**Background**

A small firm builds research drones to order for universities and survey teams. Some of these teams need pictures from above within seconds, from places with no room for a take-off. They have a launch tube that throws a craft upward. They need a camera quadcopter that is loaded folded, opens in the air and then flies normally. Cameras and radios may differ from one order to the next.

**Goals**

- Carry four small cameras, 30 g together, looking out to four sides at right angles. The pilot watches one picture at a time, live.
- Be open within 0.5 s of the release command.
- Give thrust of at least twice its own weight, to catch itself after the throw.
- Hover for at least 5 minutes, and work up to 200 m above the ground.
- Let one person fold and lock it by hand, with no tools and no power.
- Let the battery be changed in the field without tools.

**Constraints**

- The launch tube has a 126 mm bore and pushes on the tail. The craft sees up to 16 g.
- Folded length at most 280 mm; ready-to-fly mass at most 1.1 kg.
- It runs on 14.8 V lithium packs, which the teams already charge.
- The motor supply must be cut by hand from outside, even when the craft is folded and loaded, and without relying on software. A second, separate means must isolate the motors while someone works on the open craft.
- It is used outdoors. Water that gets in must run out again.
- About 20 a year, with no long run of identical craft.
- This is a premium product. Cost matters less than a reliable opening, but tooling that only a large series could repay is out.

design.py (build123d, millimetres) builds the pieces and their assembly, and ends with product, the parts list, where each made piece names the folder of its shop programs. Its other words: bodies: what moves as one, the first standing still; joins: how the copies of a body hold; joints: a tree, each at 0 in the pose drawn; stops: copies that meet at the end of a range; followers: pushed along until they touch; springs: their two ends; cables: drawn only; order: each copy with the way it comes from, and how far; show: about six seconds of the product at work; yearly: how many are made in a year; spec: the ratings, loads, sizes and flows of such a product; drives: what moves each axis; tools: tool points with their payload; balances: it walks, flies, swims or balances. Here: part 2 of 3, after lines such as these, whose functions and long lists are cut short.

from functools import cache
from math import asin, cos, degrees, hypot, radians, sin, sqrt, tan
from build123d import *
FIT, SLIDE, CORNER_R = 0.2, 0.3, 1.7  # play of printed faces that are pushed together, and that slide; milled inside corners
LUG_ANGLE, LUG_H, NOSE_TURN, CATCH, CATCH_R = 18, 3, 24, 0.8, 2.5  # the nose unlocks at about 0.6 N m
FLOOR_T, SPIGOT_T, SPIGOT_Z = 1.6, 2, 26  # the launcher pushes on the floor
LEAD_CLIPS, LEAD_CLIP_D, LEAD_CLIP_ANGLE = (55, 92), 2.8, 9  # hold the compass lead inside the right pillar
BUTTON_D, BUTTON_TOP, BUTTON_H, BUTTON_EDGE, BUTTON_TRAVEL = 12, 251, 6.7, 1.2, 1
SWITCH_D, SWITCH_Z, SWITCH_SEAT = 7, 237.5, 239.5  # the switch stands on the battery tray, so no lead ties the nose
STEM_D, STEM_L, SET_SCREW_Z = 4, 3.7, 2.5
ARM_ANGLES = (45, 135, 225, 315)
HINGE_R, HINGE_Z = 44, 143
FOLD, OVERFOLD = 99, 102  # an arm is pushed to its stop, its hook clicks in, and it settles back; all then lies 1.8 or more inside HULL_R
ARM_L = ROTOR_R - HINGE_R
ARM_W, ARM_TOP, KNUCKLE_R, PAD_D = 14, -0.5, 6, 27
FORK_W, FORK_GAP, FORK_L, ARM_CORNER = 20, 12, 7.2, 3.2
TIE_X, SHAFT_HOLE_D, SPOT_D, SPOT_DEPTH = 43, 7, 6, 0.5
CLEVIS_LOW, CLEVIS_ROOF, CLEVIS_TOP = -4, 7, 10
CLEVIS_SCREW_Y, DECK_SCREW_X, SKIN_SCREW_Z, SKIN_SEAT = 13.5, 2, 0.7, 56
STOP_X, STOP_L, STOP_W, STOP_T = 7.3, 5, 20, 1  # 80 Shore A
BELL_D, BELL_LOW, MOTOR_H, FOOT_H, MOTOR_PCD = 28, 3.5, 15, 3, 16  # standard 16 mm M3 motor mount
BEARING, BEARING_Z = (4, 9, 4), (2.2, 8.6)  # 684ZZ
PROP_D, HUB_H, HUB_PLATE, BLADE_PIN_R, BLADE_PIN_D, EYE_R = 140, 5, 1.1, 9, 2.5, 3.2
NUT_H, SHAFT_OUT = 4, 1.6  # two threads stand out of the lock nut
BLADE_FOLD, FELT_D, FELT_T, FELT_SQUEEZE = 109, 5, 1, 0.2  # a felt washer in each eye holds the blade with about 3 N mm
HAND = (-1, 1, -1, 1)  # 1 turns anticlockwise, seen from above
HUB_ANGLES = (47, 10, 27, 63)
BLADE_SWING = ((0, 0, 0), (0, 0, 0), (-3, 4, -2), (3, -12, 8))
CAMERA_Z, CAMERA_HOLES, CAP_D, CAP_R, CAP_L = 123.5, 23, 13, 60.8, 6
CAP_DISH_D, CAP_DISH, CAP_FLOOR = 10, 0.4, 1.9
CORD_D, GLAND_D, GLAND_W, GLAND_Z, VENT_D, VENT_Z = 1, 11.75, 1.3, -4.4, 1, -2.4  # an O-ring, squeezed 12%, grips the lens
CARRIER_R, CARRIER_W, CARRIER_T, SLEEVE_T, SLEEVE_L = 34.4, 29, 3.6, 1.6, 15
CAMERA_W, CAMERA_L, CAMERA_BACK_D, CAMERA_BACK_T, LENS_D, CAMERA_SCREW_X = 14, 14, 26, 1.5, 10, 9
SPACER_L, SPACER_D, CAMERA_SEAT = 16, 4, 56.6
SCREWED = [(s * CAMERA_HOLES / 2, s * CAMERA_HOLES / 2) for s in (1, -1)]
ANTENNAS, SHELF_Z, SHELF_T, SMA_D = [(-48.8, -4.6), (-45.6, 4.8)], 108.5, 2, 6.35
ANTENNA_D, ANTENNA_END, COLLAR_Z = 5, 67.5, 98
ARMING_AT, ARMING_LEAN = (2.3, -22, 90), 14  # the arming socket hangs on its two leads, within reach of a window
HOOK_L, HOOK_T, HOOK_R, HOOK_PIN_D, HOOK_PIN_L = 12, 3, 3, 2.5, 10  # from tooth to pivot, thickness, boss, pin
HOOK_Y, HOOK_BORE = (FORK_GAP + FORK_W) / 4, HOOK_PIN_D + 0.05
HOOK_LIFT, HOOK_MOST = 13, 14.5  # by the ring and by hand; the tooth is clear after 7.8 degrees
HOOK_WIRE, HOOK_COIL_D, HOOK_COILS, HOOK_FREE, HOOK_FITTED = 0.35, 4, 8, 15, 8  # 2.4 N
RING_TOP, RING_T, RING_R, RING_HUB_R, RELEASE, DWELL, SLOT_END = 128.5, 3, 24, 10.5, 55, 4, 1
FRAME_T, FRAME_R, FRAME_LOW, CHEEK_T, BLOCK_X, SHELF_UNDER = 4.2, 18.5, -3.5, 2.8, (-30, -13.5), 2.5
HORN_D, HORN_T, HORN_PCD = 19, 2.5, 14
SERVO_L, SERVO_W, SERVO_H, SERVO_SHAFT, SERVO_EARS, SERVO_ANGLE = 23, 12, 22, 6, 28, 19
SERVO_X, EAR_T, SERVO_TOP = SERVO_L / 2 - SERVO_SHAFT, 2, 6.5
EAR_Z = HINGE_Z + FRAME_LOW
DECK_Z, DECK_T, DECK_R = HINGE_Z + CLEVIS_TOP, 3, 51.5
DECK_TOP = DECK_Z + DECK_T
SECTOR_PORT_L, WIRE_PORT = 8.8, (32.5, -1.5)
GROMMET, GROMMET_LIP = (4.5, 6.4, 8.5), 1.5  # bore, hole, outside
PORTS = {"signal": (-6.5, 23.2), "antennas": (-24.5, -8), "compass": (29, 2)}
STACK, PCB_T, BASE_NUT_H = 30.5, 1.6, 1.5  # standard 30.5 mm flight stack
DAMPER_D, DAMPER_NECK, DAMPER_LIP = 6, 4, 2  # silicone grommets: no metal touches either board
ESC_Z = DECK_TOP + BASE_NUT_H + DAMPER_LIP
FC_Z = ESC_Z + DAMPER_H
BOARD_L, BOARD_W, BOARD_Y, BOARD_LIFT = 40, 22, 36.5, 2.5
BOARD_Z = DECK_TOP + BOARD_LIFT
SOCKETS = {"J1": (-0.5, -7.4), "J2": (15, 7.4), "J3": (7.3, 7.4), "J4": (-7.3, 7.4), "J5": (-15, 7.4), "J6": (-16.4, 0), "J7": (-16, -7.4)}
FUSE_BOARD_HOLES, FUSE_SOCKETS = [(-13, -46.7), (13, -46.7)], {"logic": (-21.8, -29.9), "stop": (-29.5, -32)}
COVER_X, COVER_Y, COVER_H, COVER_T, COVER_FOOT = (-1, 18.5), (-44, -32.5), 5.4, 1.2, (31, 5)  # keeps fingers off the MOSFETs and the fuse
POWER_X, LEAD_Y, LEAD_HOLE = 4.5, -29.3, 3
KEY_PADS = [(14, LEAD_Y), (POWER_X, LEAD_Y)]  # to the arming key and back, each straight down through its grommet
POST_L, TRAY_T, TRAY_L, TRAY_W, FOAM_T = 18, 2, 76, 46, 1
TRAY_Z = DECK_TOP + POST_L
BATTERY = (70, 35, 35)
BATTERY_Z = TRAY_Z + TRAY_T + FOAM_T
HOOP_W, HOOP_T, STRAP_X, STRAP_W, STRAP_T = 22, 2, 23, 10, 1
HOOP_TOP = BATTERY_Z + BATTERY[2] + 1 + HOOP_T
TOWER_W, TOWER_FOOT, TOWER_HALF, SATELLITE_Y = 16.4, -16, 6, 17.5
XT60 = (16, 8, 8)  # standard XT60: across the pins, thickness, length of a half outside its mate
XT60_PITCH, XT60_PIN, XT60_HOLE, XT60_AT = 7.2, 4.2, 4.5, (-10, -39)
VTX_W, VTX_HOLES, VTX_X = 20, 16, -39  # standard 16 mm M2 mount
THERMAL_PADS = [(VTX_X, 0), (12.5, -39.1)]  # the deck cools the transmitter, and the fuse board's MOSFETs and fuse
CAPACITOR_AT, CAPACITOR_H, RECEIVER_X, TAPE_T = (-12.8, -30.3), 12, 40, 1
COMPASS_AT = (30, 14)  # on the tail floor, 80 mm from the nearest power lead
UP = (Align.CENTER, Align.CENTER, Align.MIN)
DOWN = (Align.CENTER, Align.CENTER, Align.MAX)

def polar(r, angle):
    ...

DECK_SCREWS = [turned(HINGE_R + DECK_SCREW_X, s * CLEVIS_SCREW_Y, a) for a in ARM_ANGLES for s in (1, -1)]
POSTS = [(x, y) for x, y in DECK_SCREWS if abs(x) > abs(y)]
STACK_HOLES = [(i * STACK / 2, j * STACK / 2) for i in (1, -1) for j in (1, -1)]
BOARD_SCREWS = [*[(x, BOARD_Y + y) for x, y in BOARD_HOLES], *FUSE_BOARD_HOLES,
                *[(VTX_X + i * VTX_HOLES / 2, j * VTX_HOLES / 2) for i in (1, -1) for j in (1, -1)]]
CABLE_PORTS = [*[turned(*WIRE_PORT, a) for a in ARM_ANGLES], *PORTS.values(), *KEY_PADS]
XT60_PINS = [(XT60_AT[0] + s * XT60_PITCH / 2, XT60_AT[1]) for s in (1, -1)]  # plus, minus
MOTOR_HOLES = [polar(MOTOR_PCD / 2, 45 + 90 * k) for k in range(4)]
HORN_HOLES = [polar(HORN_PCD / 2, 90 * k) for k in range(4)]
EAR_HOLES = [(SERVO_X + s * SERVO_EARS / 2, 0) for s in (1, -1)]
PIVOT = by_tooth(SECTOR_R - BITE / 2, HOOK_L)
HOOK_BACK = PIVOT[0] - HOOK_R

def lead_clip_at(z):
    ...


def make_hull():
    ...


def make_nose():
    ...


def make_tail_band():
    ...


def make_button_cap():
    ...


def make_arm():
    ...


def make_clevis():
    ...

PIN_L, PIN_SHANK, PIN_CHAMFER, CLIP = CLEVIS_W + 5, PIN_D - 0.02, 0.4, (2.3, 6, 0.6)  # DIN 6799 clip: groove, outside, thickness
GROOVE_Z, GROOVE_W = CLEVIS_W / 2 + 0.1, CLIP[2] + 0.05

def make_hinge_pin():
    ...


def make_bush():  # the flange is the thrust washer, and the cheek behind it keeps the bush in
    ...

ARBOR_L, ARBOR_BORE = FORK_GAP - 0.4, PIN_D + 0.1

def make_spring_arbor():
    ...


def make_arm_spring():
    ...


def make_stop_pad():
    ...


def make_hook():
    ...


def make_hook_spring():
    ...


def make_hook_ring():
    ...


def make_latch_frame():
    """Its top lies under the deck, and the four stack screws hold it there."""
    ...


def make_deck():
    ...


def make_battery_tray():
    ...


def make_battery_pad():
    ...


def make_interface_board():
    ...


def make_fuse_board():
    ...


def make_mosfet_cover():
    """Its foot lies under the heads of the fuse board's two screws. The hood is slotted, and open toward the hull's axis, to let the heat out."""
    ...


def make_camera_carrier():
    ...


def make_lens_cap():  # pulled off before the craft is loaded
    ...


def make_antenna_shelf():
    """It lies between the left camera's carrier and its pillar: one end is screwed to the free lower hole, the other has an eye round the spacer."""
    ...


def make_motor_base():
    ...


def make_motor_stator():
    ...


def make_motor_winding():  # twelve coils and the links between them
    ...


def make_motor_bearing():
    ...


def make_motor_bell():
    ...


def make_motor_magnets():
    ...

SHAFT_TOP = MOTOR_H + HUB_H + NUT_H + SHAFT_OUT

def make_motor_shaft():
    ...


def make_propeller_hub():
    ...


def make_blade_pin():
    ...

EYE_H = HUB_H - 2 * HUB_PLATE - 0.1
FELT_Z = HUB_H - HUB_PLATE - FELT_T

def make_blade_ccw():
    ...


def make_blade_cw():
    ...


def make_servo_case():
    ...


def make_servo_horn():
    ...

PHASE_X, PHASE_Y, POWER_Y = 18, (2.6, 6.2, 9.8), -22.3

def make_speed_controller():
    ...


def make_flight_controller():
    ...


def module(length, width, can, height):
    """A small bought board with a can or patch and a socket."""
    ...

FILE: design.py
def make_video_transmitter():
    with BuildPart() as p:
        with BuildSketch():
            RectangleRounded(VTX_W, VTX_W, 1.5)
            with GridLocations(VTX_HOLES, VTX_HOLES, 2, 2):
                Circle(1.1, mode=Mode.SUBTRACT)
        extrude(amount=PCB_T)
        Box(16, 11, PCB_T + 3, align=UP)
        with Locations((0, VTX_W / 2 - 2, PCB_T)):
            Box(6, 4, 2.9, align=UP)
    return p.part


def make_radio_receiver():
    return module(11, 18, (8, 10), 2.6)


def make_satellite_receiver():
    return module(20, 22, (17, 16), 6)


def make_compass():
    return module(11, 14, (3, 3), 2.2)


def make_capacitor():
    with BuildPart() as p:
        Cylinder(4, CAPACITOR_H, align=UP)
        fillet(p.edges().filter_by(GeomType.CIRCLE), 0.6)
    return p.part


def make_battery():
    with BuildPart() as p:
        with BuildSketch():
            RectangleRounded(*BATTERY[:2], 4)
        extrude(amount=BATTERY[2])
        fillet(p.edges().group_by(Axis.Z)[-1], 2)
    return p.part


def make_strap():
    low, high = TRAY_Z, BATTERY_Z + BATTERY[2]
    with BuildPart() as p:
        with BuildSketch(Plane.YZ):
            RectangleRounded(BATTERY[1] + 2 * STRAP_T, high - low + 2 * STRAP_T, 1.5)
            Rectangle(BATTERY[1], high - low, mode=Mode.SUBTRACT)
        extrude(amount=STRAP_W / 2, both=True)
    return p.part


def xt60(grow):
    """The keyed section of an XT60 plug."""
    w, t = XT60[0] / 2 + grow, XT60[1] / 2 + grow
    with BuildSketch() as s:
        Polygon((-w, 2.5 - t), (2.5 - w, -t), (w, -t), (w, t), (2.5 - w, t), (-w, t - 2.5), align=None)
    return s.sketch


def make_xt60_socket():
    with BuildPart() as p:
        extrude(xt60(0), -2 * XT60[2], dir=(0, 0, 1))
        extrude(xt60(-1).moved(Pos(0, 0, -XT60[2])), -XT60[2], dir=(0, 0, 1), mode=Mode.SUBTRACT)
    return p.part


def make_xt60_board_socket():
    with BuildPart() as p:
        add(make_xt60_socket())
        with GridLocations(XT60_PITCH, 0, 2, 1):
            Cylinder(XT60_PIN / 2, PCB_T + 1.4, align=UP)
    return p.part


def make_xt60_plug():
    with BuildPart() as p:
        extrude(xt60(0), -XT60[2], dir=(0, 0, 1))
        extrude(xt60(-0.98), XT60[2], dir=(0, 0, 1))
    return p.part


LENS_END = CAP_R - CAP_FLOOR - CARRIER_R


def make_camera():
    with BuildPart() as p:
        Cylinder(CAMERA_BACK_D / 2, CAMERA_BACK_T, align=DOWN)
        chamfer(p.edges().sort_by(Axis.Z)[0], 0.5)
        Box(CAMERA_W, CAMERA_W, CAMERA_L, align=UP)
        Cylinder(LENS_D / 2, LENS_END, align=UP)
        with Locations((0, 0, LENS_END)):
            Hole(3.5, 0.6)
        for s in (1, -1):
            with Locations(Location((s * CAMERA_W / 2, 0, CAMERA_SCREW_X), (0, s * 90, 0))):
                Hole(1, 3.5)
    return p.part


SMA_L = SHELF_Z - COLLAR_Z - 2.5


def make_sma_socket():  # SMA bulkhead jack, 1/4-36
    with BuildPart() as p:
        with BuildSketch():
            RegularPolygon(3.5, 6, major_radius=False)
        extrude(amount=1.2)
        Box(4.5, 4.5, 3.6, align=UP)
        Cylinder(SMA_D / 2, SHELF_T + SMA_L, align=DOWN)
    return p.part


def make_sma_nut():
    return nut(SMA_D, 8, 1.8)


def make_antenna_collar():
    with BuildPart() as p:
        with BuildSketch():
            RegularPolygon(3.8, 6, major_radius=False)
        extrude(amount=8.2)
        with Locations((0, 0, 2)):
            Cylinder(SMA_D / 2, 7, align=UP, mode=Mode.SUBTRACT)
        Cylinder(2, 1.5, align=UP, mode=Mode.SUBTRACT)
    return p.part


def make_antenna():
    with BuildPart() as p:
        Cylinder(ANTENNA_D / 2, COLLAR_Z - ANTENNA_END, align=DOWN)
        fillet(p.edges().sort_by(Axis.Z)[0], 1.5)
        Cylinder(2, 1.5, align=UP)
    return p.part


def make_switch_body():  # M7 x 0.75 bush
    with BuildPart() as p:
        Cylinder(5, 8, align=DOWN)
        Cylinder(SWITCH_D / 2, 5.3, align=UP)
        with Locations((0, 0, -8)), GridLocations(5, 0, 2, 1):
            Box(0.6, 2.5, 2.5, align=DOWN)
        with Locations((0, 0, -3 - BUTTON_TRAVEL)):
            Cylinder(STEM_D / 2 + 0.03, 12, align=UP, mode=Mode.SUBTRACT)
            Cylinder(3, 2 + BUTTON_TRAVEL, align=UP, mode=Mode.SUBTRACT)
    return p.part


def make_switch_plunger():
    with BuildPart() as p:
        with Locations((0, 0, -3)):
            Cylinder(STEM_D / 2, BUTTON_TOP - BUTTON_H + STEM_L - SWITCH_Z + 3, align=UP)
            Cylinder(2.95, 2, align=UP)
    return p.part


def make_switch_nut():
    return nut(SWITCH_D, 9, 2)


# ======== Bought: small parts ========
POWER_D, LEAD_D, CORE_D = 4.4, 1.6, 0.7  # 12, 20 and 28 AWG in silicone


def make_cable_tie():
    high = ARM_TOP + KNUCKLE_R
    loop = [(ARM_W / 2, high), (-ARM_W / 2, high), (-ARM_W / 2, 0), (-2.8, -LEAD_D - 0.3), (2.8, -LEAD_D - 0.3), (ARM_W / 2, 0)]
    with BuildPart() as p:
        with BuildSketch(Plane.YZ):
            Polygon(*loop, align=None)
            offset(amount=0.9)
            with Locations((0, -LEAD_D - 2.5)):
                RectangleRounded(4.6, 3.6, 0.6)
            Polygon(*loop, align=None, mode=Mode.SUBTRACT)
        extrude(amount=1.25, both=True)
        with Locations((0, 0, -LEAD_D - 2.7)):
            Box(4.6, 4.6, 3.4)
    return p.part


def grommet(bore, hole, outside, panel, lip):
    with BuildPart() as p:
        Cylinder(outside / 2, panel + 2 * lip)
        fillet(p.edges().filter_by(GeomType.CIRCLE), 0.6)
        Cylinder(outside, panel, mode=Mode.SUBTRACT)
        Cylinder(hole / 2, panel)
        Hole(bore / 2)
    return p.part


def make_hook_pin():
    with BuildPart() as p:
        Cylinder(HOOK_PIN_D / 2, HOOK_PIN_L, align=UP)
        chamfer(p.edges().filter_by(GeomType.CIRCLE), 0.25)
    return p.part


def make_cap_ring():
    with BuildPart() as p:
        Torus((LENS_D + CORD_D) / 2, CORD_D / 2)
    return p.part


def make_set_screw():
    with BuildPart() as p:
        Cylinder(1, (BUTTON_D - STEM_D) / 2, align=DOWN)
        with BuildSketch():
            RegularPolygon(0.45, 6, major_radius=False)
        extrude(amount=-1.5, mode=Mode.SUBTRACT)
    return p.part


CAP_HEADS = {2: (3.8, 1.5), 2.5: (4.5, 2), 3: (5.5, 2.5)}  # ISO 4762: head, key


@cache
def cap_screw(d, length):
    head, key = CAP_HEADS[d]
    with BuildPart() as p:
        Cylinder(head / 2, d, align=UP)
        chamfer(p.edges().sort_by(Axis.Z)[-1], d / 12)
        Cylinder(d / 2, length, align=DOWN)
        with BuildSketch(Plane.XY.offset(d)):
            RegularPolygon(key / 2, 6, major_radius=False)
        extrude(amount=-0.55 * d, mode=Mode.SUBTRACT)
    return p.part


def dome_screw(d, length, head, high):
    with BuildPart() as p:
        with BuildSketch(Plane.XZ):
            with BuildLine():
                Polyline((0.4 * d, high), (0, high), (0, -length), (d / 2, -length), (d / 2, 0), (head / 2, 0), (head / 2, 0.3))
                RadiusArc((head / 2, 0.3), (0.4 * d, high), -0.55 * head)
            make_face()
        revolve(axis=Axis.Z)
        with BuildSketch(Plane.XY.offset(high)):
            RegularPolygon(0.3 * d, 6, major_radius=False)
        extrude(amount=-0.6 * high, mode=Mode.SUBTRACT)
    return p.part


def nut(d, flats, high, collar=0):
    with BuildPart() as p:
        with BuildSketch():
            RegularPolygon(flats / 2, 6, major_radius=False)
        extrude(amount=high)
        if collar:
            Cylinder(flats / 2 - 0.25, collar, align=UP)
            fillet(p.edges().sort_by(Axis.Z)[-1], 0.16 * d)
        Hole(d / 2)
    return p.part


def standoff(d, flats, length, stud):
    with BuildPart() as p:
        with BuildSketch():
            RegularPolygon(flats / 2, 6, major_radius=False)
        extrude(amount=length)
        with Locations((0, 0, length)):
            Hole(d / 2, 8)
        Cylinder(d / 2, stud, align=DOWN)
    return p.part


def tube(outer, bore, length):
    with BuildPart() as p:
        Cylinder(outer / 2, length, align=UP)
        Hole(bore / 2)
    return p.part


def make_clip():
    with BuildPart() as p:
        with BuildSketch():
            Circle(CLIP[1] / 2)
            Circle(CLIP[0] / 2, mode=Mode.SUBTRACT)
            Polygon((0, -0.95), (3, -1.3), (3, 1.3), (0, 0.95), align=None, mode=Mode.SUBTRACT)
        extrude(amount=CLIP[2])
    return p.part


def tape(length, width, thickness=TAPE_T):
    with BuildPart() as p:
        Box(length, width, thickness, align=UP)
    return p.part


# ======== Places ========
HINGES = [Rot(0, 0, a) * Pos(HINGE_R, 0, HINGE_Z) for a in ARM_ANGLES]
MOTORS = [h * Pos(ARM_L, 0, ARM_TOP) for h in HINGES]
HUBS = [m * Pos(0, 0, MOTOR_H) * Rot(0, 0, turn - a) for m, turn, a in zip(MOTORS, HUB_ANGLES, ARM_ANGLES)]
BLADE_PINS = [[hub * Rot(0, 0, 120 * j) * Pos(BLADE_PIN_R, 0, 0) for j in range(3)] for hub in HUBS]
BLADES = [[pin * Pos(0, 0, HUB_PLATE + EYE_H / 2) * Rot(0, 0, s) for pin, s in zip(pins, swings)] for pins, swings in zip(BLADE_PINS, BLADE_SWING)]
CAMERAS = [Rot(0, 0, 90 * k) * Plane.YZ.offset(CARRIER_R).location * Pos(0, CAMERA_Z, 0) for k in range(4)]
SERVO_AT = Rot(0, 0, SERVO_ANGLE) * Pos(0, 0, EAR_Z) * Rot(180, 0, 0)
ARMING = Pos(*ARMING_AT) * Rot(0, 0, 15) * Rot(0, ARMING_LEAN, 0)
FUSE_BOARD = Pos(0, 0, BOARD_Z)
MAIN_PLUG = FUSE_BOARD * Pos(*XT60_AT, PCB_T) * Rot(180, 0, 0)
SHELF_SCREW = (-CAMERA_HOLES / 2, CAMERA_Z - CAMERA_HOLES / 2)
CAPACITOR = Pos(*CAPACITOR_AT, BOARD_Z + PCB_T + TAPE_T)
COMPASS = Pos(*COMPASS_AT, FLOOR_T + TAPE_T) * Rot(0, 0, -90)
SATELLITE = Pos(0, SATELLITE_Y, HOOP_TOP + TAPE_T) * Rot(0, 0, -90)
FLIP, ALONG_PIN = Rot(180, 0, 0), Rot(-90, 0, 0)

if __name__ == "__main__":
    arm, clevis, pin, bush, arbor, spring, stop = make_arm(), make_clevis(), make_hinge_pin(), make_bush(), make_spring_arbor(), make_arm_spring(), make_stop_pad()
    base, stator, winding, bearing = make_motor_base(), make_motor_stator(), make_motor_winding(), make_motor_bearing()
    bell, magnets, shaft = make_motor_bell(), make_motor_magnets(), make_motor_shaft()
    hub, blade_pin, blade_cw, blade_ccw = make_propeller_hub(), make_blade_pin(), make_blade_cw(), make_blade_ccw()
    carrier, camera, lens_cap, spacer = make_camera_carrier(), make_camera(), make_lens_cap(), tube(SPACER_D, 2, SPACER_L)
    clip, tie, strap, prop_nut, stack_nut = make_clip(), make_cable_tie(), make_strap(), nut(5, 8, 2.6, NUT_H), nut(3, 5.5, 2.4, 4)
    skin_screw, cap_ring, small_grommet = dome_screw(2.5, 8, 4.7, 1.4), make_cap_ring(), grommet(*GROMMET, DECK_T, GROMMET_LIP)
    post, damper, board_spacer = standoff(2.5, 4, POST_L, 8), grommet(3.05, DAMPER_NECK, DAMPER_D, PCB_T, DAMPER_LIP), tube(4, 2.2, BOARD_LIFT)
    hook, hook_pin, hook_spring, felt, base_nut = make_hook(), make_hook_pin(), make_hook_spring(), tube(FELT_D, BLADE_PIN_D, FELT_T), nut(3, 5.5, BASE_NUT_H)
    sma, sma_nut, collar, antenna = make_sma_socket(), make_sma_nut(), make_antenna_collar(), make_antenna()
    plug, small_tape = make_xt60_plug(), tape(8, 8)
    assembly = Compound(children=[
        Location() * make_hull(),  # Hull-1
        Location() * make_tail_band(),  # Tail band-1
        Location() * make_nose(),  # Nose-1
        Pos(0, 0, SWITCH_Z) * make_switch_body(),  # Switch body-1
        Pos(0, 0, SWITCH_Z) * make_switch_plunger(),  # Switch plunger-1
        Pos(0, 0, SWITCH_SEAT) * make_switch_nut(),  # Switch nut-1
        Pos(0, 0, BUTTON_TOP - BUTTON_H) * make_button_cap(),  # Button cap-1
        Pos(0, BUTTON_D / 2, BUTTON_TOP - BUTTON_H + SET_SCREW_Z) * ALONG_PIN * make_set_screw(),  # Set screw-1
        *[h * arm for h in HINGES],  # Arm
        *[h * clevis for h in HINGES],  # Clevis
        *[h * ALONG_PIN * pin for h in HINGES],  # Hinge pin
        *[h * Rot(s * 90, 0, 0) * Pos(0, 0, GROOVE_Z + 0.02) * clip for h in HINGES for s in (1, -1)],  # Pin clip
        *[h * Rot(s * 90, 0, 0) * Pos(0, 0, -FORK_W / 2) * bush for h in HINGES for s in (1, -1)],  # Bush
        *[h * Rot(90, 0, 0) * Pos(0, 0, -ARBOR_L / 2) * arbor for h in HINGES],  # Spring arbor
        *[h * spring for h in HINGES],  # Arm spring
        *[h * Pos(STOP_X, 0, CLEVIS_ROOF - STOP_T) * stop for h in HINGES],  # Stop pad
        *[h * Pos(SKIN_SEAT - HINGE_R, s * CLEVIS_SCREW_Y, SKIN_SCREW_Z) * Rot(0, 90, 0) * skin_screw for h in HINGES for s in (1, -1)],  # Hull screw
        *[h * Pos(TIE_X, 0, -KNUCKLE_R) * tie for h in HINGES],  # Cable tie
        *[m * base for m in MOTORS],  # Motor base
        *[m * stator for m in MOTORS],  # Motor stator
        *[m * winding for m in MOTORS],  # Motor winding
        *[m * Pos(0, 0, z) * bearing for m in MOTORS for z in BEARING_Z],  # Motor bearing
        *[m * bell for m in MOTORS],  # Motor bell
        *[m * magnets for m in MOTORS],  # Motor magnets
        *[m * shaft for m in MOTORS],  # Motor shaft
        *[h * Pos(ARM_L + x, y, SPOT_DEPTH - KNUCKLE_R) * FLIP * cap_screw(3, 8) for h in HINGES for x, y in MOTOR_HOLES],  # Motor screw
        *[h * hub for h in HUBS],  # Propeller hub
        *[b * blade_pin for pins in BLADE_PINS for b in pins],  # Blade pin
        *[b * Pos(0, 0, FELT_Z) * felt for pins in BLADE_PINS for b in pins],  # Blade washer
        *[b * blade_cw for row, hand in zip(BLADES, HAND) if hand < 0 for b in row],  # Blade CW
        *[b * blade_ccw for row, hand in zip(BLADES, HAND) if hand > 0 for b in row],  # Blade CCW
        *[h * Pos(0, 0, HUB_H) * prop_nut for h in HUBS],  # Propeller nut
        *[c * carrier for c in CAMERAS],  # Camera carrier
        *[c * camera for c in CAMERAS],  # Camera
        *[c * Pos(0, 0, CAP_R - CARRIER_R) * lens_cap for c in CAMERAS],  # Lens cap
        *[c * Pos(0, 0, CAP_R - CARRIER_R + GLAND_Z) * cap_ring for c in CAMERAS],  # Cap ring
        *[c * Pos(x, y, CARRIER_T) * spacer for c in CAMERAS for x, y in SCREWED],  # Camera spacer
        *[c * Pos(x, y, CAMERA_SEAT - CARRIER_R) * cap_screw(2, 6) for c in CAMERAS for x, y in SCREWED],  # Pillar screw
        *[c * Pos(x, y, 0) * FLIP * cap_screw(2, 8) for c in CAMERAS for x, y in SCREWED],  # Carrier screw
        *[c * Pos(s * (CAMERA_W / 2 + FIT + SLEEVE_T), 0, CAMERA_SCREW_X) * Rot(0, s * 90, 0) * cap_screw(2, 4) for c in CAMERAS for s in (1, -1)],  # Camera screw
        Pos(0, 0, SHELF_Z) * make_antenna_shelf(),  # Antenna shelf-1
        Pos(-CARRIER_R, *SHELF_SCREW) * Rot(0, 90, 0) * dome_screw(2.2, 9.5, 4.2, 1.8),  # Shelf screw-1
        *[Pos(x, y, SHELF_Z + SHELF_T) * sma for x, y in ANTENNAS],  # SMA socket
        *[Pos(x, y, SHELF_Z) * FLIP * sma_nut for x, y in ANTENNAS],  # SMA nut
        *[Pos(x, y, COLLAR_Z) * collar for x, y in ANTENNAS],  # Antenna collar
        *[Pos(x, y, COLLAR_Z) * antenna for x, y in ANTENNAS],  # Antenna
        Pos(0, 0, DECK_Z) * make_deck(),  # Deck-1
        *[Pos(x, y, DECK_Z + DECK_T / 2) * small_grommet for x, y in CABLE_PORTS],  # Grommet
        *[Pos(x, y, DECK_TOP) * cap_screw(2.5, 8) for x, y in DECK_SCREWS if (x, y) not in POSTS],  # Deck screw
        *[Pos(x, y, DECK_TOP) * post for x, y in POSTS],  # Tray post
        Pos(0, 0, DECK_Z) * make_latch_frame(),  # Latch frame-1
        *[h * Pos(0, HOOK_Y + HOOK_T / 2, 0) * Rot(90, 0, 0) * hook for h in HINGES],  # Hook
        *[h * Pos(PIVOT[0], HOOK_Y - HOOK_PIN_L / 2, PIVOT[1]) * ALONG_PIN * hook_pin for h in HINGES],  # Hook pin
        *[h * Pos(HOOK_BACK - HOOK_FITTED, HOOK_Y, 0) * Rot(0, 90, 0) * hook_spring for h in HINGES],  # Hook spring
        SERVO_AT * make_servo_case(),  # Servo case-1
        Pos(0, 0, RING_TOP) * FLIP * make_servo_horn(),  # Servo horn-1
        *[SERVO_AT * Pos(x, y, -SHELF_UNDER) * FLIP * cap_screw(2, 8) for x, y in EAR_HOLES],  # Servo screw
        *[SERVO_AT * Pos(x, y, EAR_T) * Rot(0, 0, 30) * nut(2, 4, 1.6, 2.2) for x, y in EAR_HOLES],  # Servo nut
        Pos(0, 0, RING_TOP - RING_T) * make_hook_ring(),  # Hook ring-1
        *[Pos(x, y, RING_TOP - RING_T) * FLIP * cap_screw(2, 5) for x, y in HORN_HOLES],  # Ring screw
        *[Pos(x, y, DECK_Z - FRAME_T) * FLIP * cap_screw(3, 25) for x, y in STACK_HOLES],  # Stack screw
        *[Pos(x, y, DECK_TOP) * base_nut for x, y in STACK_HOLES],  # Base nut
        *[Pos(x, y, z + PCB_T / 2) * damper for z in (ESC_Z, FC_Z) for x, y in STACK_HOLES],  # Damper
        Pos(0, 0, ESC_Z) * make_speed_controller(),  # Speed controller-1
        Pos(0, 0, FC_Z) * make_flight_controller(),  # Flight controller-1
        *[Pos(x, y, FC_Z + PCB_T + DAMPER_LIP) * stack_nut for x, y in STACK_HOLES],  # Stack nut
        *[Pos(x, y, DECK_TOP) * board_spacer for x, y in BOARD_SCREWS],  # Board spacer
        Pos(0, BOARD_Y, BOARD_Z) * make_interface_board(),  # Interface board-1
        FUSE_BOARD * make_fuse_board(),  # Fuse board-1
        FUSE_BOARD * Pos(0, 0, PCB_T) * make_mosfet_cover(),  # MOSFET cover-1
        *[Pos(x, y, BOARD_Z + PCB_T + COVER_T * ((x, y) in FUSE_BOARD_HOLES)) * cap_screw(2, 8) for x, y in BOARD_SCREWS],  # Board screw
        Pos(0, SATELLITE_Y, HOOP_TOP) * tape(18, 18),  # Module tape-1
        *[at * Pos(0, 0, -TAPE_T) * small_tape for at in (Pos(RECEIVER_X, 0, DECK_TOP + TAPE_T), CAPACITOR, COMPASS)],  # Small tape
        *[Pos(x, y, DECK_TOP) * tape(14, 11, BOARD_LIFT + 0.5) for x, y in THERMAL_PADS],  # Thermal pad
        Pos(VTX_X, 0, BOARD_Z) * make_video_transmitter(),  # Video transmitter-1
        Pos(RECEIVER_X, 0, DECK_TOP + TAPE_T) * make_radio_receiver(),  # Radio receiver-1
        SATELLITE * make_satellite_receiver(),  # Satellite receiver-1
        COMPASS * make_compass(),  # Compass-1
        CAPACITOR * make_capacitor(),  # Capacitor-1
        MAIN_PLUG * make_xt60_board_socket(),  # Main socket-1
        MAIN_PLUG * Pos(0, 0, -2 * XT60[2]) * plug,  # Battery plug-1
        ARMING * make_xt60_socket(),  # Arming socket-1
        ARMING * Pos(0, 0, -2 * XT60[2]) * plug,  # Arming key-1
        Pos(0, 0, TRAY_Z) * make_battery_tray(),  # Battery tray-1
        *[Pos(x, y, TRAY_Z + TRAY_T) * cap_screw(2.5, 8) for x, y in POSTS],  # Tray screw
        Pos(0, 0, TRAY_Z + TRAY_T) * make_battery_pad(),  # Battery pad-1
        Pos(0, 0, BATTERY_Z) * make_battery(),  # Battery-1
        *[Pos(s * STRAP_X, 0, (TRAY_Z + BATTERY_Z + BATTERY[2]) / 2) * strap for s in (1, -1)],  # Strap
    ])


# ======== Product ========
def at(place, *point):
    return [round(v, 3) for v in (place * Pos(*point)).position]


def way(place, *direction):
    return [round(b - a, 4) for a, b in zip(place.position, (place * Pos(*direction)).position)]


def copies(name, count, first=1):
    return [f"{name}-{first + i}" for i in range(count)]


def of(k, name, each=1):
    """The copies of a piece that belong to arm or camera k."""
    return copies(name, each, each * k + 1)


def blade(k, j):
    return f"Blade {'CCW' if HAND[k] > 0 else 'CW'}-{3 * (k // 2) + j + 1}"


def thread(d, pitch, a, b, male=False):
    return {"male": male, "d": d, "pitch": pitch, "from": list(a), "to": list(b)}


def made(folder, material, finish, **more):
    return {"folder": folder, "material": material, "finish": finish, **more}


def bought(name, finish, material, grams, **more):
    return {"bought": name, "finish": finish, "material": material, "grams": grams, **more}


BLACK, RED, DARK_STEEL, ANODISED = "#1c1c1e plastic", "#d8202a plastic", "blackened steel", "black anodised"
MOTOR = "brushless outrunner motor 2207 with a low bell, 15 high, 1950 rpm/V, 14.8 V 40 A"
PROPELLER = "folding three-blade propeller 5.5 x 3.4 in with friction pivots"
SERVO = "metal-gear micro servo 23 x 12, ball-raced, 5 V, 0.37 N m, with disc horn"
SWITCH = "latching push switch M7, normally closed, 30 V 1 A"
ANTENNA = "rod antenna with SMA plug"
PIECES = {
    "Hull": made("hull", "PETG", BLACK),
    "Tail band": made("tail_band", "PETG", BLACK),
    "Nose": made("nose", "PETG", BLACK),
    "Button cap": made("button_cap", "acetal (POM)", RED),
    "Arm": made("arm", "aluminium 6061-T6", ANODISED),
    "Clevis": made("clevis", "aluminium 6061-T6", ANODISED),
    "Hinge pin": made("hinge_pin", "stainless steel 420", "stainless steel"),
    "Bush": made("bush", "acetal (POM)", "white plastic"),
    "Spring arbor": made("spring_arbor", "acetal (POM)", BLACK),
    "Arm spring": made("arm_spring", "spring steel", "steel", flexible=True),
    "Stop pad": made("stop_pad", "rubber", "black rubber"),
    "Hook": made("hook", "stainless steel 304", DARK_STEEL),
    "Hook spring": made("hook_spring", "stainless steel 304", "stainless steel"),
    "Hook ring": made("hook_ring", "acetal (POM)", BLACK),
    "Latch frame": made("latch_frame", "PA12", BLACK),
    "Deck": made("deck", "aluminium 6061-T6", ANODISED),
    "Battery tray": made("battery_tray", "PA12", BLACK),
    "Battery pad": made("battery_pad", "foam", "dark grey plastic"),
    "Interface board": made("interface_board", "FR4", "green"),
    "Fuse board": made("fuse_board", "FR4", "green"),
    "MOSFET cover": made("mosfet_cover", "PA12", BLACK),
    "Camera carrier": made("camera_carrier", "PETG", RED),
    "Lens cap": made("lens_cap", "acetal (POM)", RED),
    "Antenna shelf": made("antenna_shelf", "PETG", BLACK),
    "Motor base": bought(MOTOR, "#303034 paint", "aluminium", 3, threads=[thread(3, 0.5, (x, y, 0), (x, y, FOOT_H)) for x, y in MOTOR_HOLES]),
    "Motor stator": bought(MOTOR, "steel", "steel", 7.5),
    "Motor winding": bought(MOTOR, "copper", "copper", 5),
    "Motor bearing": bought(MOTOR, "steel", "steel", 1),
    "Motor bell": bought(MOTOR, "chrome", "steel", 7.5),
    "Motor magnets": bought(MOTOR, "nickel", "steel", 4.5),
    "Motor shaft": bought(MOTOR, "steel", "steel", 2.5, threads=[thread(5, 0.8, (0, 0, SHAFT_TOP), (0, 0, MOTOR_H + 2), True)]),
    "Propeller hub": bought(PROPELLER, "#3a1418 plastic", "PC", 0.9),
    "Blade pin": bought(PROPELLER, "steel", "steel", 0.2),
    "Blade washer": bought(PROPELLER, "dark grey plastic", "felt", 0.01),
    "Blade CW": bought(PROPELLER, "#e0202c plastic", "PC", 1.1),
    "Blade CCW": bought(PROPELLER, "#e0202c plastic", "PC", 1.1),
    "Propeller nut": bought("low-profile lock nut M5", "zinc steel", "steel", 0.9, threads=[thread(5, 0.8, (0, 0, 0), (0, 0, NUT_H))]),
    "Servo case": bought(SERVO, BLACK, "aluminium", 17),
    "Servo horn": bought(SERVO, "aluminium", "aluminium", 3, threads=[thread(2, 0.4, (x, y, 0), (x, y, -HORN_T)) for x, y in HORN_HOLES]),
    "Switch body": bought(SWITCH, BLACK, "PA6", 2, threads=[thread(SWITCH_D, 0.75, (0, 0, 5.3), (0, 0, 0), True)]),
    "Switch plunger": bought(SWITCH, BLACK, "PA6", 0.2),
    "Switch nut": bought("panel nut M7 x 0.75", "nickel", "brass", 0.5, threads=[thread(SWITCH_D, 0.75, (0, 0, 0), (0, 0, 2))]),
    "Speed controller": bought("four-in-one brushless speed controller 4 x 45 A with current sensor, 14.8 V, 30.5 mm holes", "#15151a plastic", "FR4", 14),
    "Flight controller": bought("flight controller with gyroscope, accelerometer and barometer, 14.8 V 2 W, 30.5 mm holes", "#1a2438 plastic", "FR4", 9),
    "Video transmitter": bought("video transmitter 5.8 GHz 200 mW, 14.8 V 1.5 W, 16 mm holes", "aluminium", "FR4", 4),
    "Radio receiver": bought("radio receiver 2.4 GHz, 5 V 0.5 W", "#1e5a34 plastic", "FR4", 1.5),
    "Satellite receiver": bought("satellite receiver, 5 V 0.3 W", "#c8b090 plastic", "FR4", 8),
    "Compass": bought("three-axis compass module, lacquered, 5 V 0.01 W", "#15151a plastic", "FR4", 0.8),
    "Capacitor": bought("electrolytic capacitor 470 uF 25 V", "#20306a plastic", "aluminium", 2),
    "Battery": bought("lithium polymer battery 4S 14.8 V 1800 mAh 100C, 180 A, with protection and thermistor", "#4a4e58 plastic", "PVC", 206),
    "Camera": bought("camera 14 mm with round heat-spreader back, 5 V 0.5 W", "#8c8a86 plastic", "aluminium", 7,
                     threads=[thread(2, 0.4, (s * CAMERA_W / 2, 0, CAMERA_SCREW_X), (s * (CAMERA_W / 2 - 3.5), 0, CAMERA_SCREW_X)) for s in (1, -1)]),
    "Main socket": bought("XT60 board socket 60 A, 180 A in bursts", "#e8c020 plastic", "PA6", 3.5),
    "Battery plug": bought("XT60 plug 60 A, 180 A in bursts", "#e8c020 plastic", "PA6", 3.5),
    "Arming socket": bought("XT60 in-line socket 60 A, 180 A in bursts", "#e8c020 plastic", "PA6", 3.5),
    "Arming key": bought("XT60 shorting plug 60 A, 180 A in bursts", "#e8c020 plastic", "PA6", 4),
    "SMA socket": bought("SMA bulkhead jack", "gold", "brass", 2, threads=[thread(SMA_D, 0.706, (0, 0, -SHELF_T - SMA_L), (0, 0, 0), True)]),
    "SMA nut": bought("SMA panel nut 1/4-36", "gold", "brass", 0.4, threads=[thread(SMA_D, 0.706, (0, 0, 0), (0, 0, 1.8))]),
    "Antenna collar": bought(ANTENNA, "gold", "brass", 1.8, threads=[thread(SMA_D, 0.706, (0, 0, 8.2), (0, 0, 2))]),
    "Antenna": bought(ANTENNA, "black rubber", "PVC", 1.2),
    "Camera spacer": bought("round standoff M2 x 16", BLACK, "aluminium", 0.4, threads=[thread(2, 0.4, (0, 0, 0), (0, 0, SPACER_L))]),
    "Tray post": bought("hexagon standoff M2.5 x 18, male and female", "brass", "brass", 2,
                        threads=[thread(2.5, 0.45, (0, 0, POST_L), (0, 0, POST_L - 8)), thread(2.5, 0.45, (0, 0, 0), (0, 0, -8), True)]),

    "Damper": bought("silicone stack grommet M3 for a 4 mm hole", "#2a9ad0 rubber", "silicone", 0.15),
    "Board spacer": bought("nylon spacer 4 x 2.5 for M2", "white plastic", "PA6", 0.05),
    "Cable tie": bought("cable tie 2.5 mm", BLACK, "PA6", 0.2, flexible=True),
    "Grommet": bought("rubber grommet 4.5 x 6.4 for a 3 mm panel", "black rubber", "rubber", 0.2),
    "Thermal pad": bought("self-adhesive thermal gap pad 14 x 11 x 3, 3 W/mK", "#8a8ea0 rubber", "silicone", 1.2),
    "Strap": bought("hook-and-loop battery strap 10 mm", BLACK, "fabric", 1.5),
    "Module tape": bought("double-sided foam tape 18 x 18", "dark grey plastic", "foam", 0.1),
    "Small tape": bought("double-sided foam tape 8 x 8", "dark grey plastic", "foam", 0.03),
    "Pin clip": {"bought": "DIN6799 2.3"},
    "Cap ring": {"bought": "ORING 10x1"},
    "Servo nut": {"bought": "ISO10511 M2"},
    "Stack nut": {"bought": "ISO10511 M3"},
    "Hook pin": {"bought": "ISO2338 2.5x10"},
    # Every machine screw without a lock nut, and each tray post, goes in with a drop of thread lock, which the joins leave out
    "Base nut": {"bought": "ISO4035 M3"},
    "Pillar screw": {"bought": "ISO4762 M2x6", "finish": "stainless steel"},
    "Set screw": {"bought": "ISO4026 M2x4"},
    "Hull screw": {"bought": "ISO7380 M2.5x8", "finish": "stainless steel"},
    "Shelf screw": {"bought": "TAPPING 2.2x9.5"},
    **{name: {"bought": f"ISO4762 {size}", "finish": DARK_STEEL} for name, size in {
        "Motor screw": "M3x8", "Stack screw": "M3x25", "Deck screw": "M2.5x8", "Tray screw": "M2.5x8",
        "Carrier screw": "M2x8", "Board screw": "M2x8", "Camera screw": "M2x4", "Servo screw": "M2x8", "Ring screw": "M2x5"}.items()},
}

K, Z = range(4), [0, 0, 1]
STATOR_PARTS = [of(k, "Motor base") + of(k, "Motor stator") + of(k, "Motor winding") + of(k, "Motor bearing", 2) for k in K]
ROTOR_PARTS = [of(k, "Motor bell") + of(k, "Motor magnets") + of(k, "Motor shaft") for k in K]
HUB_PARTS = [of(k, "Propeller hub") + of(k, "Blade pin", 3) + of(k, "Blade washer", 3) for k in K]

BODIES = {
    "hull": ["Hull-1"],
    "release": ["Servo horn-1", "Hook ring-1", *copies("Ring screw", 4)],
    "button": ["Switch plunger-1", "Button cap-1", "Set screw-1"],
    **{f"hook {k + 1}": of(k, "Hook") for k in K},
    **{f"arm {k + 1}": of(k, "Arm") + of(k, "Bush", 2) + of(k, "Cable tie") + of(k, "Motor screw", 4) + STATOR_PARTS[k] for k in K},
    **{f"rotor {k + 1}": ROTOR_PARTS[k] + HUB_PARTS[k] + of(k, "Propeller nut") for k in K},
    **{f"blade {k + 1}{'abc'[j]}": [blade(k, j)] for k in K for j in range(3)},
}


def gathered(k):
    """For stowing, one blade points at the hinge and the other two are swung round beside it."""
    turn = (ARM_ANGLES[k] + 180 - HUB_ANGLES[k] + 60) % 120 - 60
    lead = round((ARM_ANGLES[k] + 180 - HUB_ANGLES[k] - turn) / 120) % 3
    return {f"rotor {k + 1}": turn, **{f"blade {k + 1}{'abc'[j]}": (0, -BLADE_FOLD, BLADE_FOLD)[(j - lead) % 3] - BLADE_SWING[k][j] for j in range(3)}}


JOINTS = [
    {"name": "release", "type": "hinge", "on": "hull", "moves": "release", "at": [0, 0, RING_TOP], "axis": Z, "range": [0, RELEASE]},
    {"name": "button", "type": "slide", "on": "hull", "moves": "button", "at": [0, 0, BUTTON_TOP], "axis": Z, "range": [-BUTTON_TRAVEL, 0],
     "holds_by": ["Switch plunger-1", "Switch body-1"]},
    *[{"name": f"hook {k + 1}", "type": "hinge", "on": "hull", "moves": f"hook {k + 1}", "at": at(HINGES[k], PIVOT[0], HOOK_Y, PIVOT[1]), "axis": way(HINGES[k], 0, 1, 0),
       "range": [0, HOOK_MOST]} for k in K],
    # The spring holds an arm open on its pad. Its hook locks it there, and holds it when it is folded.
    *[{"name": f"arm {k + 1}", "type": "hinge", "on": "hull", "moves": f"arm {k + 1}", "at": at(HINGES[k], 0, 0, 0), "axis": way(HINGES[k], 0, 1, 0), "range": [0, OVERFOLD],
       "after": {"release": RELEASE, **gathered(k)}, "holds_by": [f"Hook-{k + 1}", f"Arm-{k + 1}"]} for k in K],
    *[{"name": f"rotor {k + 1}", "type": "hinge", "on": f"arm {k + 1}", "moves": f"rotor {k + 1}", "at": at(MOTORS[k], 0, 0, 8), "axis": Z} for k in K],
    *[{"name": f"blade {k + 1}{'abc'[j]}", "type": "hinge", "on": f"rotor {k + 1}", "moves": f"blade {k + 1}{'abc'[j]}", "at": at(BLADES[k][j], 0, 0, 0), "axis": Z,
       "range": [-BLADE_FOLD - BLADE_SWING[k][j], BLADE_FOLD - BLADE_SWING[k][j]], "holds_by": [f"Blade washer-{3 * k + j + 1}", blade(k, j)]} for k in K for j in range(3)],
]

JOINS = [
    ["Tail band-1", "Hull-1", "glue"], ["Nose-1", "Hull-1", "snap"], ["Main socket-1", "Fuse board-1", "solder"],
    *[[bush, f"Arm-{k + 1}", "press"] for k in K for bush in of(k, "Bush", 2)],
    *[[f"{a}-{k + 1}", f"{b}-{k + 1}", how] for k in K for a, b, how in (("Stop pad", "Clevis", "glue"), ("Cable tie", "Arm", "tie"))],
    *[[f"Cap ring-{k + 1}", f"{other}-{k + 1}", "press"] for k in K for other in ("Camera", "Lens cap")],  # squeezed between lens and groove
    *[[pin, "Latch frame-1", "press"] for pin in copies("Hook pin", 4)],
    *[[tape_copy, other, "glue"] for tape_copy, pair in {
        "Module tape-1": ("Battery tray-1", "Satellite receiver-1"), "Small tape-1": ("Deck-1", "Radio receiver-1"),
        "Small tape-2": ("Fuse board-1", "Capacitor-1"), "Small tape-3": ("Tail band-1", "Compass-1")}.items() for other in pair],
    ["Battery pad-1", "Battery tray-1", "glue"], *[[pad, "Deck-1", "glue"] for pad in copies("Thermal pad", 2)],
    *[[f"Antenna-{i}", f"Antenna collar-{i}", "crimp"] for i in (1, 2)],
    ["Battery plug-1", "Main socket-1", "press"], ["Arming key-1", "Arming socket-1", "press"],  # held by their sprung contacts and pulled by hand
    *[[strap_copy, other, "tie"] for strap_copy in copies("Strap", 2) for other in ("Battery-1", "Battery tray-1")],  # closed by hook and loop
]


def put(names, direction=None, travel=20, **more):
    step = {"put": names if isinstance(names, list) else [names], **more}
    return {**step, "from": list(direction), "travel": travel} if direction else step


DOWNWARD = [0, 0, -1]


def arm_steps(k):
    n, h = k + 1, HINGES[k]
    beam = [put(f"Arm-{n}"), put(of(k, "Bush", 2)[0], way(h, 0, 1, 0)), put(of(k, "Bush", 2)[1], way(h, 0, -1, 0)),
            put(STATOR_PARTS[k] + ROTOR_PARTS[k], Z), put(of(k, "Motor screw", 4), DOWNWARD), put(f"Cable tie-{n}", in_place="tied"),
            {"group": f"spring {n}", "steps": [put(f"Arm spring-{n}"), put(f"Spring arbor-{n}", way(h, 0, 1, 0))]}, put(f"@spring {n}", way(h, -1, 0, 0), 30)]
    # The spring goes in slack, and is wound up against the roof as the arm is pushed home for its pin
    hinge = [put(f"Clevis-{n}"), put(f"Stop pad-{n}", DOWNWARD), {"group": f"beam {n}", "steps": beam}, put(f"@beam {n}", DOWNWARD, 30),
             put(f"Hinge pin-{n}", way(h, 0, -1, 0), 40), put(of(k, "Pin clip", 2), way(h, -1, 0, 0), 10)]
    return [{"group": f"hinge {n}", "steps": hinge}, put(f"@hinge {n}", path=[[0, 0, -62], way(h, 45, 0, 0)]), put(of(k, "Hull screw", 2), way(h, 1, 0, 0))]


def camera_steps(k):
    n, c = k + 1, CAMERAS[k]
    out, back = way(c, 0, 0, 1), way(c, 0, 0, -1)
    steps = [put(f"Camera carrier-{n}"), put(f"Camera-{n}", back, 30), put(of(k, "Camera screw", 2)[0], way(c, 1, 0, 0)), put(of(k, "Camera screw", 2)[1], way(c, -1, 0, 0)),
             put(of(k, "Camera spacer", 2), out), put(of(k, "Carrier screw", 2), back)]
    if k == 2:
        shelf = [put("Antenna shelf-1"), put(copies("SMA socket", 2), Z), put(copies("SMA nut", 2), DOWNWARD)]
        steps += [{"group": "shelf", "steps": shelf}, put("@shelf", out, 30), put("Shelf screw-1", back)]
    through_window = [way(c, 0, 0, -3.6), [0, 0, -50], way(c, 0, 0, -40), way(HINGES[k], 90, 0, 0)]
    return [{"group": f"camera {n}", "steps": steps}, put(f"@camera {n}", path=through_window), put(of(k, "Pillar screw", 2), out)]


def cap_steps(k):
    n, c = k + 1, CAMERAS[k]
    return [{"group": f"cap {n}", "steps": [put(f"Lens cap-{n}"), put(f"Cap ring-{n}", way(c, 0, 0, -1))]}, put(f"@cap {n}", way(c, 0, 0, 1))]


def hook_steps(k):
    n, h = k + 1, HINGES[k]
    return [put(f"Hook spring-{n}", way(h, 1, 0, 0)), put(f"Hook-{n}", way(h, 1, 0, 0), 25), put(f"Hook pin-{n}", way(h, 0, 1, 0), 12)]


def damped(board, first):
    return [{"group": board, "steps": [put(f"{board}-1"), put(copies("Damper", 4, first), Z)]}, put(f"@{board}", Z)]


LATCH_STEPS = [put("Latch frame-1"), put(["Servo case-1", "Servo horn-1"], DOWNWARD, 30), put(copies("Servo nut", 2), way(SERVO_AT, 0, 1, 0)), put(copies("Servo screw", 2), Z),
               *[step for k in K for step in hook_steps(k)]]
DECK_STEPS = [
    put("Deck-1"), put(copies("Grommet", len(CABLE_PORTS)), Z),
    {"group": "latch", "steps": LATCH_STEPS}, put("@latch", DOWNWARD), put(copies("Stack screw", 4), DOWNWARD, 30), put(copies("Base nut", 4), Z),
    put("Hook ring-1", DOWNWARD), put(copies("Ring screw", 4), DOWNWARD),
    *damped("Speed controller", 1),
    put(copies("Board spacer", len(BOARD_SCREWS)), Z), put(copies("Thermal pad", 2), Z),
    {"group": "fuse", "steps": [put("Fuse board-1"), put("Main socket-1", Z)]}, put("@fuse", Z), put(["Interface board-1", "Video transmitter-1"], Z), put("MOSFET cover-1", Z),
    put(copies("Board screw", len(BOARD_SCREWS)), Z),
    put(copies("Small tape", 2), Z), put(["Radio receiver-1", "Capacitor-1"], Z),
]
TRAY_STEPS = [put("Battery tray-1"), put("Battery pad-1", path=[[0, 0, 1], [80, 0, 0]]), put(["Switch body-1", "Switch plunger-1"], path=[[0, 0, -11], [0, -30, 0]]),
              put("Switch nut-1", Z), put("Button cap-1", Z), put("Set screw-1", [0, 1, 0]), put("Module tape-1", Z), put("Satellite receiver-1", Z)]
ORDER = [
    put("Tail band-1"), put("Small tape-3", Z), put("Compass-1", Z), put("Hull-1", Z, 30),
    *[step for k in K for step in arm_steps(k)],
    {"group": "deck", "steps": DECK_STEPS}, put("@deck", Z, 70),
    put(copies("Deck screw", 4) + copies("Tray post", 4), Z),
    *damped("Flight controller", 5), put(copies("Stack nut", 4), Z),  # only now: the motor leads have been soldered to the open speed controller
    *[step for k in K for step in camera_steps(k)],
    *[put([f"Antenna collar-{i}", f"Antenna-{i}"], path=[[0, 0, -12], [0, 10 * s, 0], [30, 0, 0], way(HINGES[k], 80, 0, 0)]) for i, s, k in ((1, -1, 2), (2, 1, 1))],
    # The arming socket is soldered on the bench and comes in with the deck; it hangs aside on its leads until the cameras are in
    put("Arming socket-1", path=[[0, 0, -10], way(HINGES[3], 70, 0, 0)]),
    {"group": "tray", "steps": TRAY_STEPS},
    put("@tray", Z), put(copies("Tray screw", 4), Z), put("Battery-1", [1, 0, 0], 80), put(copies("Strap", 2), in_place="tied"),
    put("Battery plug-1", Z, 40),
    put("Nose-1", Z, 91, turn={"at": [0, 0, 0], "axis": Z, "angle": NOSE_TURN}),
    *[put(HUB_PARTS[k] + [blade(k, j) for j in range(3)], Z) for k in K], put(copies("Propeller nut", 4), Z),
    *[step for k in K for step in cap_steps(k)],
    put("Arming key-1", path=[way(ARMING, 0, 0, -10), way(HINGES[3], 80, 0, 0)]),
]


def cable(d, colour, *points):
    """Points are (x, y, z) on the hull, or (body, (x, y, z)); the cable heads from each one's neighbour to the next."""
    points = [p if isinstance(p[0], str) else ("hull", p) for p in points]
    spots = [Vector(*p[1]) for p in points]
    heads = [((spots[min(i + 1, len(spots) - 1)] - s).normalized() + (s - spots[max(i - 1, 0)]).normalized()) if 0 < i < len(spots) - 1
             else (spots[1] - s if i == 0 else s - spots[i - 1]) for i, s in enumerate(spots)]
    return {"d": d, "finish": f"{colour} rubber", "through": [[p[0], list(p[1]), [round(v, 3) for v in h.normalized()]] for p, h in zip(points, heads)]}


def motor_lead(k, j):
    """Along the top of the arm, round its side, under the tie, in a loop under the hinge and up to the speed controller."""
    h, y, lag, under = HINGES[k], (j - 1) * 1.7, (1 - j) * 2.4, -KNUCKLE_R - LEAD_D / 2 - 0.1
    on_arm = [(ARM_L - 13, y, 0.5), (72 + lag, y - 0.4, 0.5), (64 + lag, -6.9, 0.7), (59 + lag, -8.5, -3.2), (54 + lag, -6.9, under - 0.4), (TIE_X + 3, -y - 0.2, under),
              (TIE_X - 3, -y, under), (18, -y, under - 1), (2, -y, under - 4)]
    u, v = polar(0.95, 60 + 120 * j)
    on_hull = [(WIRE_PORT[0] - HINGE_R + u, WIRE_PORT[1] + v, z) for z in (CLEVIS_TOP - 6, CLEVIS_TOP - 2, CLEVIS_TOP + DECK_T + 1.5)]
    sx, sy = (1 if v > 0 else -1 for v in polar(1, ARM_ANGLES[k]))
    i = j if sx * sy < 0 else 2 - j
    pad_z = ESC_Z + PCB_T + 0.4 + LEAD_D / 2
    return cable(LEAD_D, "black", *[(f"arm {k + 1}", at(h, *p)) for p in on_arm], *[at(h, *p) for p in on_hull],
                 (sx * (27.5 - 1.8 * i), sy * (18.5 + i), pad_z), (sx * (25 - i), sy * (PHASE_Y[i] + 2.5), pad_z + 1), (sx * (PHASE_X + 0.5), sy * PHASE_Y[i], pad_z))


def loom(colours, *points):
    """Thin cores side by side along one way."""
    shifts = [(i - (len(colours) - 1) / 2) * 0.6 * CORE_D for i in range(len(colours))]
    return [cable(CORE_D, colour, *[(x + s, y + s, z + s * (0 < i < len(points) - 1)) for i, (x, y, z) in enumerate(points)]) for colour, s in zip(colours, shifts)]


def through(x, y):
    """Upward through a grommet of the deck."""
    return [(x, y, DECK_Z - 4), (x, y, DECK_TOP + GROMMET_LIP)]


def to_socket(name, i):
    """Up through the signal port and down into a socket of the interface board."""
    x, y = (a + b for a, b in zip(PORTS["signal"], polar(1.1, 72 * i)))
    u, v, z = socket_at(name)
    return [*through(x, y), (x, y + 1.2, z), ((x + u) / 2, (y + v) / 2 + 1, z + 4 + 0.8 * i), (u, v, z + 2.5), (u, v, z)]


def socket_at(name):
    return SOCKETS[name][0], BOARD_Y + SOCKETS[name][1], BOARD_Z + PCB_T + 3.4


def on_fuse_board(place, above):
    return at(FUSE_BOARD, *place, PCB_T + above)


def from_plug(pin, radius, bearing):
    """Up out of the battery plug and over in a quarter circle."""
    arc = [(polar(radius - u, bearing), v) for u, v in (polar(radius, 15 * i) for i in range(7))]
    return [on_fuse_board((pin[0] + x, pin[1] + y), PLUG_TOP + z) for (x, y), z in arc]


def round_latch(start, end):
    """Outside the ring and under the hooks, from one bearing to another."""
    steps = max(round(abs(end - start) / 30), 1)
    return [(*polar(RING_R + 4, start + (end - start) * i / steps), RING_TOP + 2) for i in range(steps + 1)]


PICTURE, SERIAL = ("red", "black", "yellow"), ("red", "black", "white", "green")
ESC_LINK = ("black", "white", "white", "white", "white", "yellow", "green")  # ground, four throttle lines, current sense, telemetry
BOARD_LINK = ("red", "black", "orange", "white", "white")  # supply, ground, servo pulse
CAMERA_BACK, PLUG_TOP, GH_TOP = CARRIER_R - CAMERA_BACK_T, 3 * XT60[2], 4.4
POWER_Z, FC_PLUG_Z, CAPACITOR_TOP = ESC_Z + PCB_T + 0.5 + POWER_D / 2, FC_Z + PCB_T + 1.4, at(CAPACITOR, 0, 0, CAPACITOR_H)[2]
UNDER_ESC = DECK_TOP + 1.2
# Rails:
#   Motors, 14.8 V on 12 AWG: battery > XT60 > two MOSFETs of 280 A > 80 A time-lag fuse > arming key > speed controller.
#     15 A in hover, 98 A with all four at rated torque, 163 A at their peak. Battery, MOSFETs, plugs, fuse and leads bear the peak for seconds;
#     the flight controller reads the current-sense core and brings the draw back to 60 A (2.6 times the craft's weight in thrust) within one.
#     Each motor takes its three phases from one 45 A channel on 20 AWG; it has no brake or encoder.
#   Logic, 14.8 V, 0.8 A, ahead of all that: battery > 1.5 A fuse > fuse board J2 > flight controller > interface board J1 > 1 A fuse > J6 video transmitter.
# 5 V, 2 A: the interface board's converter > cameras (J2 to J5, with its pulse line).
#   5 V, 0.3 A: flight controller > radio receiver, satellite receiver and compass, each with its data lines.
#   No plug fits a socket of another voltage: the transmitter's has four ways and those for 5 V three, the stop button's three and the logic supply's two.
#   Stop: the nose button's closed contact (fuse board J3) holds the MOSFETs on. Pressed in, or with its lead open, it cuts the motor rail without firmware,
#     and it can be reached when the craft is folded or loaded. The key is the isolator for work on the open craft. Stowing needs no power.
CABLES = [
    *[motor_lead(k, j) for k in K for j in range(3)],
    cable(POWER_D, "red", *from_plug(XT60_PINS[0], 14, 20), (18, -29.5, 196.5), (27.5, -23, 193.5), (32.5, -17.5, 191.5)),
    cable(POWER_D, "black", *from_plug(XT60_PINS[1], 18, 22), (16, -27.5, 201.8), (26.5, -22.5, 199.5), (32.5, -17.5, 197.5)),
    *[cable(POWER_D, colour, on_fuse_board((s * POWER_X, LEAD_Y - 2), POWER_D / 2 + 0.5), (s * POWER_X, POWER_Y + 1.5, POWER_Z + 0.3)) for s, colour in ((1, "red"), (-1, "black"))],
    *[cable(POWER_D, "red", on_fuse_board(pad, -PCB_T), through(*pad)[0], (x, -27.5, 126), at(ARMING, s * XT60_PITCH / 2, 0, 8), at(ARMING, s * XT60_PITCH / 2, 0, 0))
      for pad, x, s in zip(KEY_PADS, (10.5, 3.5), (1, -1))],
    cable(1, "red", (-11, -30.3, CAPACITOR_TOP), (-9, -29, CAPACITOR_TOP + 2.5), (-2, -25.5, 171), (2, POWER_Y, POWER_Z - 1.7)),
    cable(1, "black", (-14.5, -30.3, CAPACITOR_TOP), (-13.5, -27.5, CAPACITOR_TOP + 2.5), (-10, -25, 170), (-7, POWER_Y, POWER_Z - 1.7)),
    *loom(("red", "black"), on_fuse_board(FUSE_SOCKETS["logic"], GH_TOP), on_fuse_board(FUSE_SOCKETS["logic"], GH_TOP + 3), (-16, -23.5, 170.5), (-8.5, -21, 169), (-7, -18.2, FC_PLUG_Z)),
    *loom(ESC_LINK, (6.5, 20.2, 162.5), (5.5, 22.8, 162.5), (1, 23.5, 163.1), (-3, 21.8, 163.5), (-4, 18.2, 163.5)),
    *loom(BOARD_LINK, (2, 18.2, FC_PLUG_Z), (2, 23, 169), (0.5, 28, 168), socket_at("J1")),
    *loom(PICTURE, (CAMERA_BACK, 2, 130), *round_latch(20, 95), *to_socket("J2", 0)),
    *loom(PICTURE, (-2, CAMERA_BACK, 130), (-4, 28, 131), (-6.5, 25, 137), *to_socket("J3", 1)),
    *loom(PICTURE, (-CAMERA_BACK, 2, 130), *round_latch(165, 115), *to_socket("J5", 2)),
    *loom(PICTURE, (-2, -CAMERA_BACK, 130), *round_latch(255, 115), *to_socket("J4", 4)),
    *loom(("brown", "red", "orange"), at(SERVO_AT, -SERVO_SHAFT, 0, -14.7), (-7.2, -2.2, 155), (-7.6, -0.5, UNDER_ESC), (-8.5, 5, UNDER_ESC), (-10.5, 15, UNDER_ESC), (-13.5, 22.5, 159), (-15, 25, 166),
          socket_at("J7")),
    *loom((*PICTURE, "black"), socket_at("J6"), (-18, 36, 167), (-30, 26, 168), (-38, 16, 163), (VTX_X, VTX_W / 2, 161.5)),
    *loom(SERIAL, (18.2, -7.5, FC_PLUG_Z), (28, -3, 169), (37, 10, 167), (40, 12.5, 162), (RECEIVER_X, 9, 159.5)),
    *loom(SERIAL, (18.2, 7.5, FC_PLUG_Z), (24, 11, 169), (25, 22, 170), (20, 27, 176), (14.5, 24, 201), (15.5, 21, 215), at(SATELLITE, 0, 11, 2.5)),
    *loom(SERIAL, at(COMPASS, 0, 7, 2.5), (45, 12, 8), (51, 9, 18), (52.5, 8.3, 42), *[(*lead_clip_at(z), z + s) for z in LEAD_CLIPS for s in (-3, 3)], (52.5, 8, 105), (48.5, 6, 110.5),
          (42, 4, 109), (35, 3, 107), (30, 1.5, 110), (29, 1, 117), *through(*PORTS["compass"]), (26, 1, 166.5), (18.2, 0, FC_PLUG_Z)),
    *[cable(CORE_D, colour, (x, 0, SWITCH_Z - 10.5), (x, -6, 222), (x / 2 - 2, -19, 218), (x / 4 - 14, -24, 209), (x / 4 - 26, -29, 184),
            on_fuse_board(FUSE_SOCKETS["stop"], GH_TOP + 4), on_fuse_board(FUSE_SOCKETS["stop"], GH_TOP)) for x, colour in ((2.5, "white"), (-2.5, "black"))],
    cable(1.1, "black", (ANTENNAS[0][0] - 1, ANTENNAS[0][1] - 1, SHELF_Z + 5.6), (-51.5, -7, 119), (-51.5, -6.5, 133), (-46, -3, 145), (-31, -6, 146), *through(*PORTS["antennas"]),
          (-26.5, -5, 161), (VTX_X + 9, -2, 161.5)),
    cable(1.1, "black", (ANTENNAS[1][0] - 2.3, ANTENNAS[1][1], SHELF_Z + 4.5), (-51.5, 6.5, 115.5), (-51.5, 7, 133), (-46, 2, 145), (-30, -4, 145),
          *through(PORTS["antennas"][0] + 1.2, PORTS["antennas"][1]), (-17, -7, UNDER_ESC), (-10, -7, UNDER_ESC), (14, -5, UNDER_ESC), (20, -5, UNDER_ESC), (30, -4.5, 160), (RECEIVER_X - 4, -3, 159)),
]

ARMS = [f"arm {k + 1}" for k in K]
STOWED = {name: angle for k in K for name, angle in gathered(k).items()}
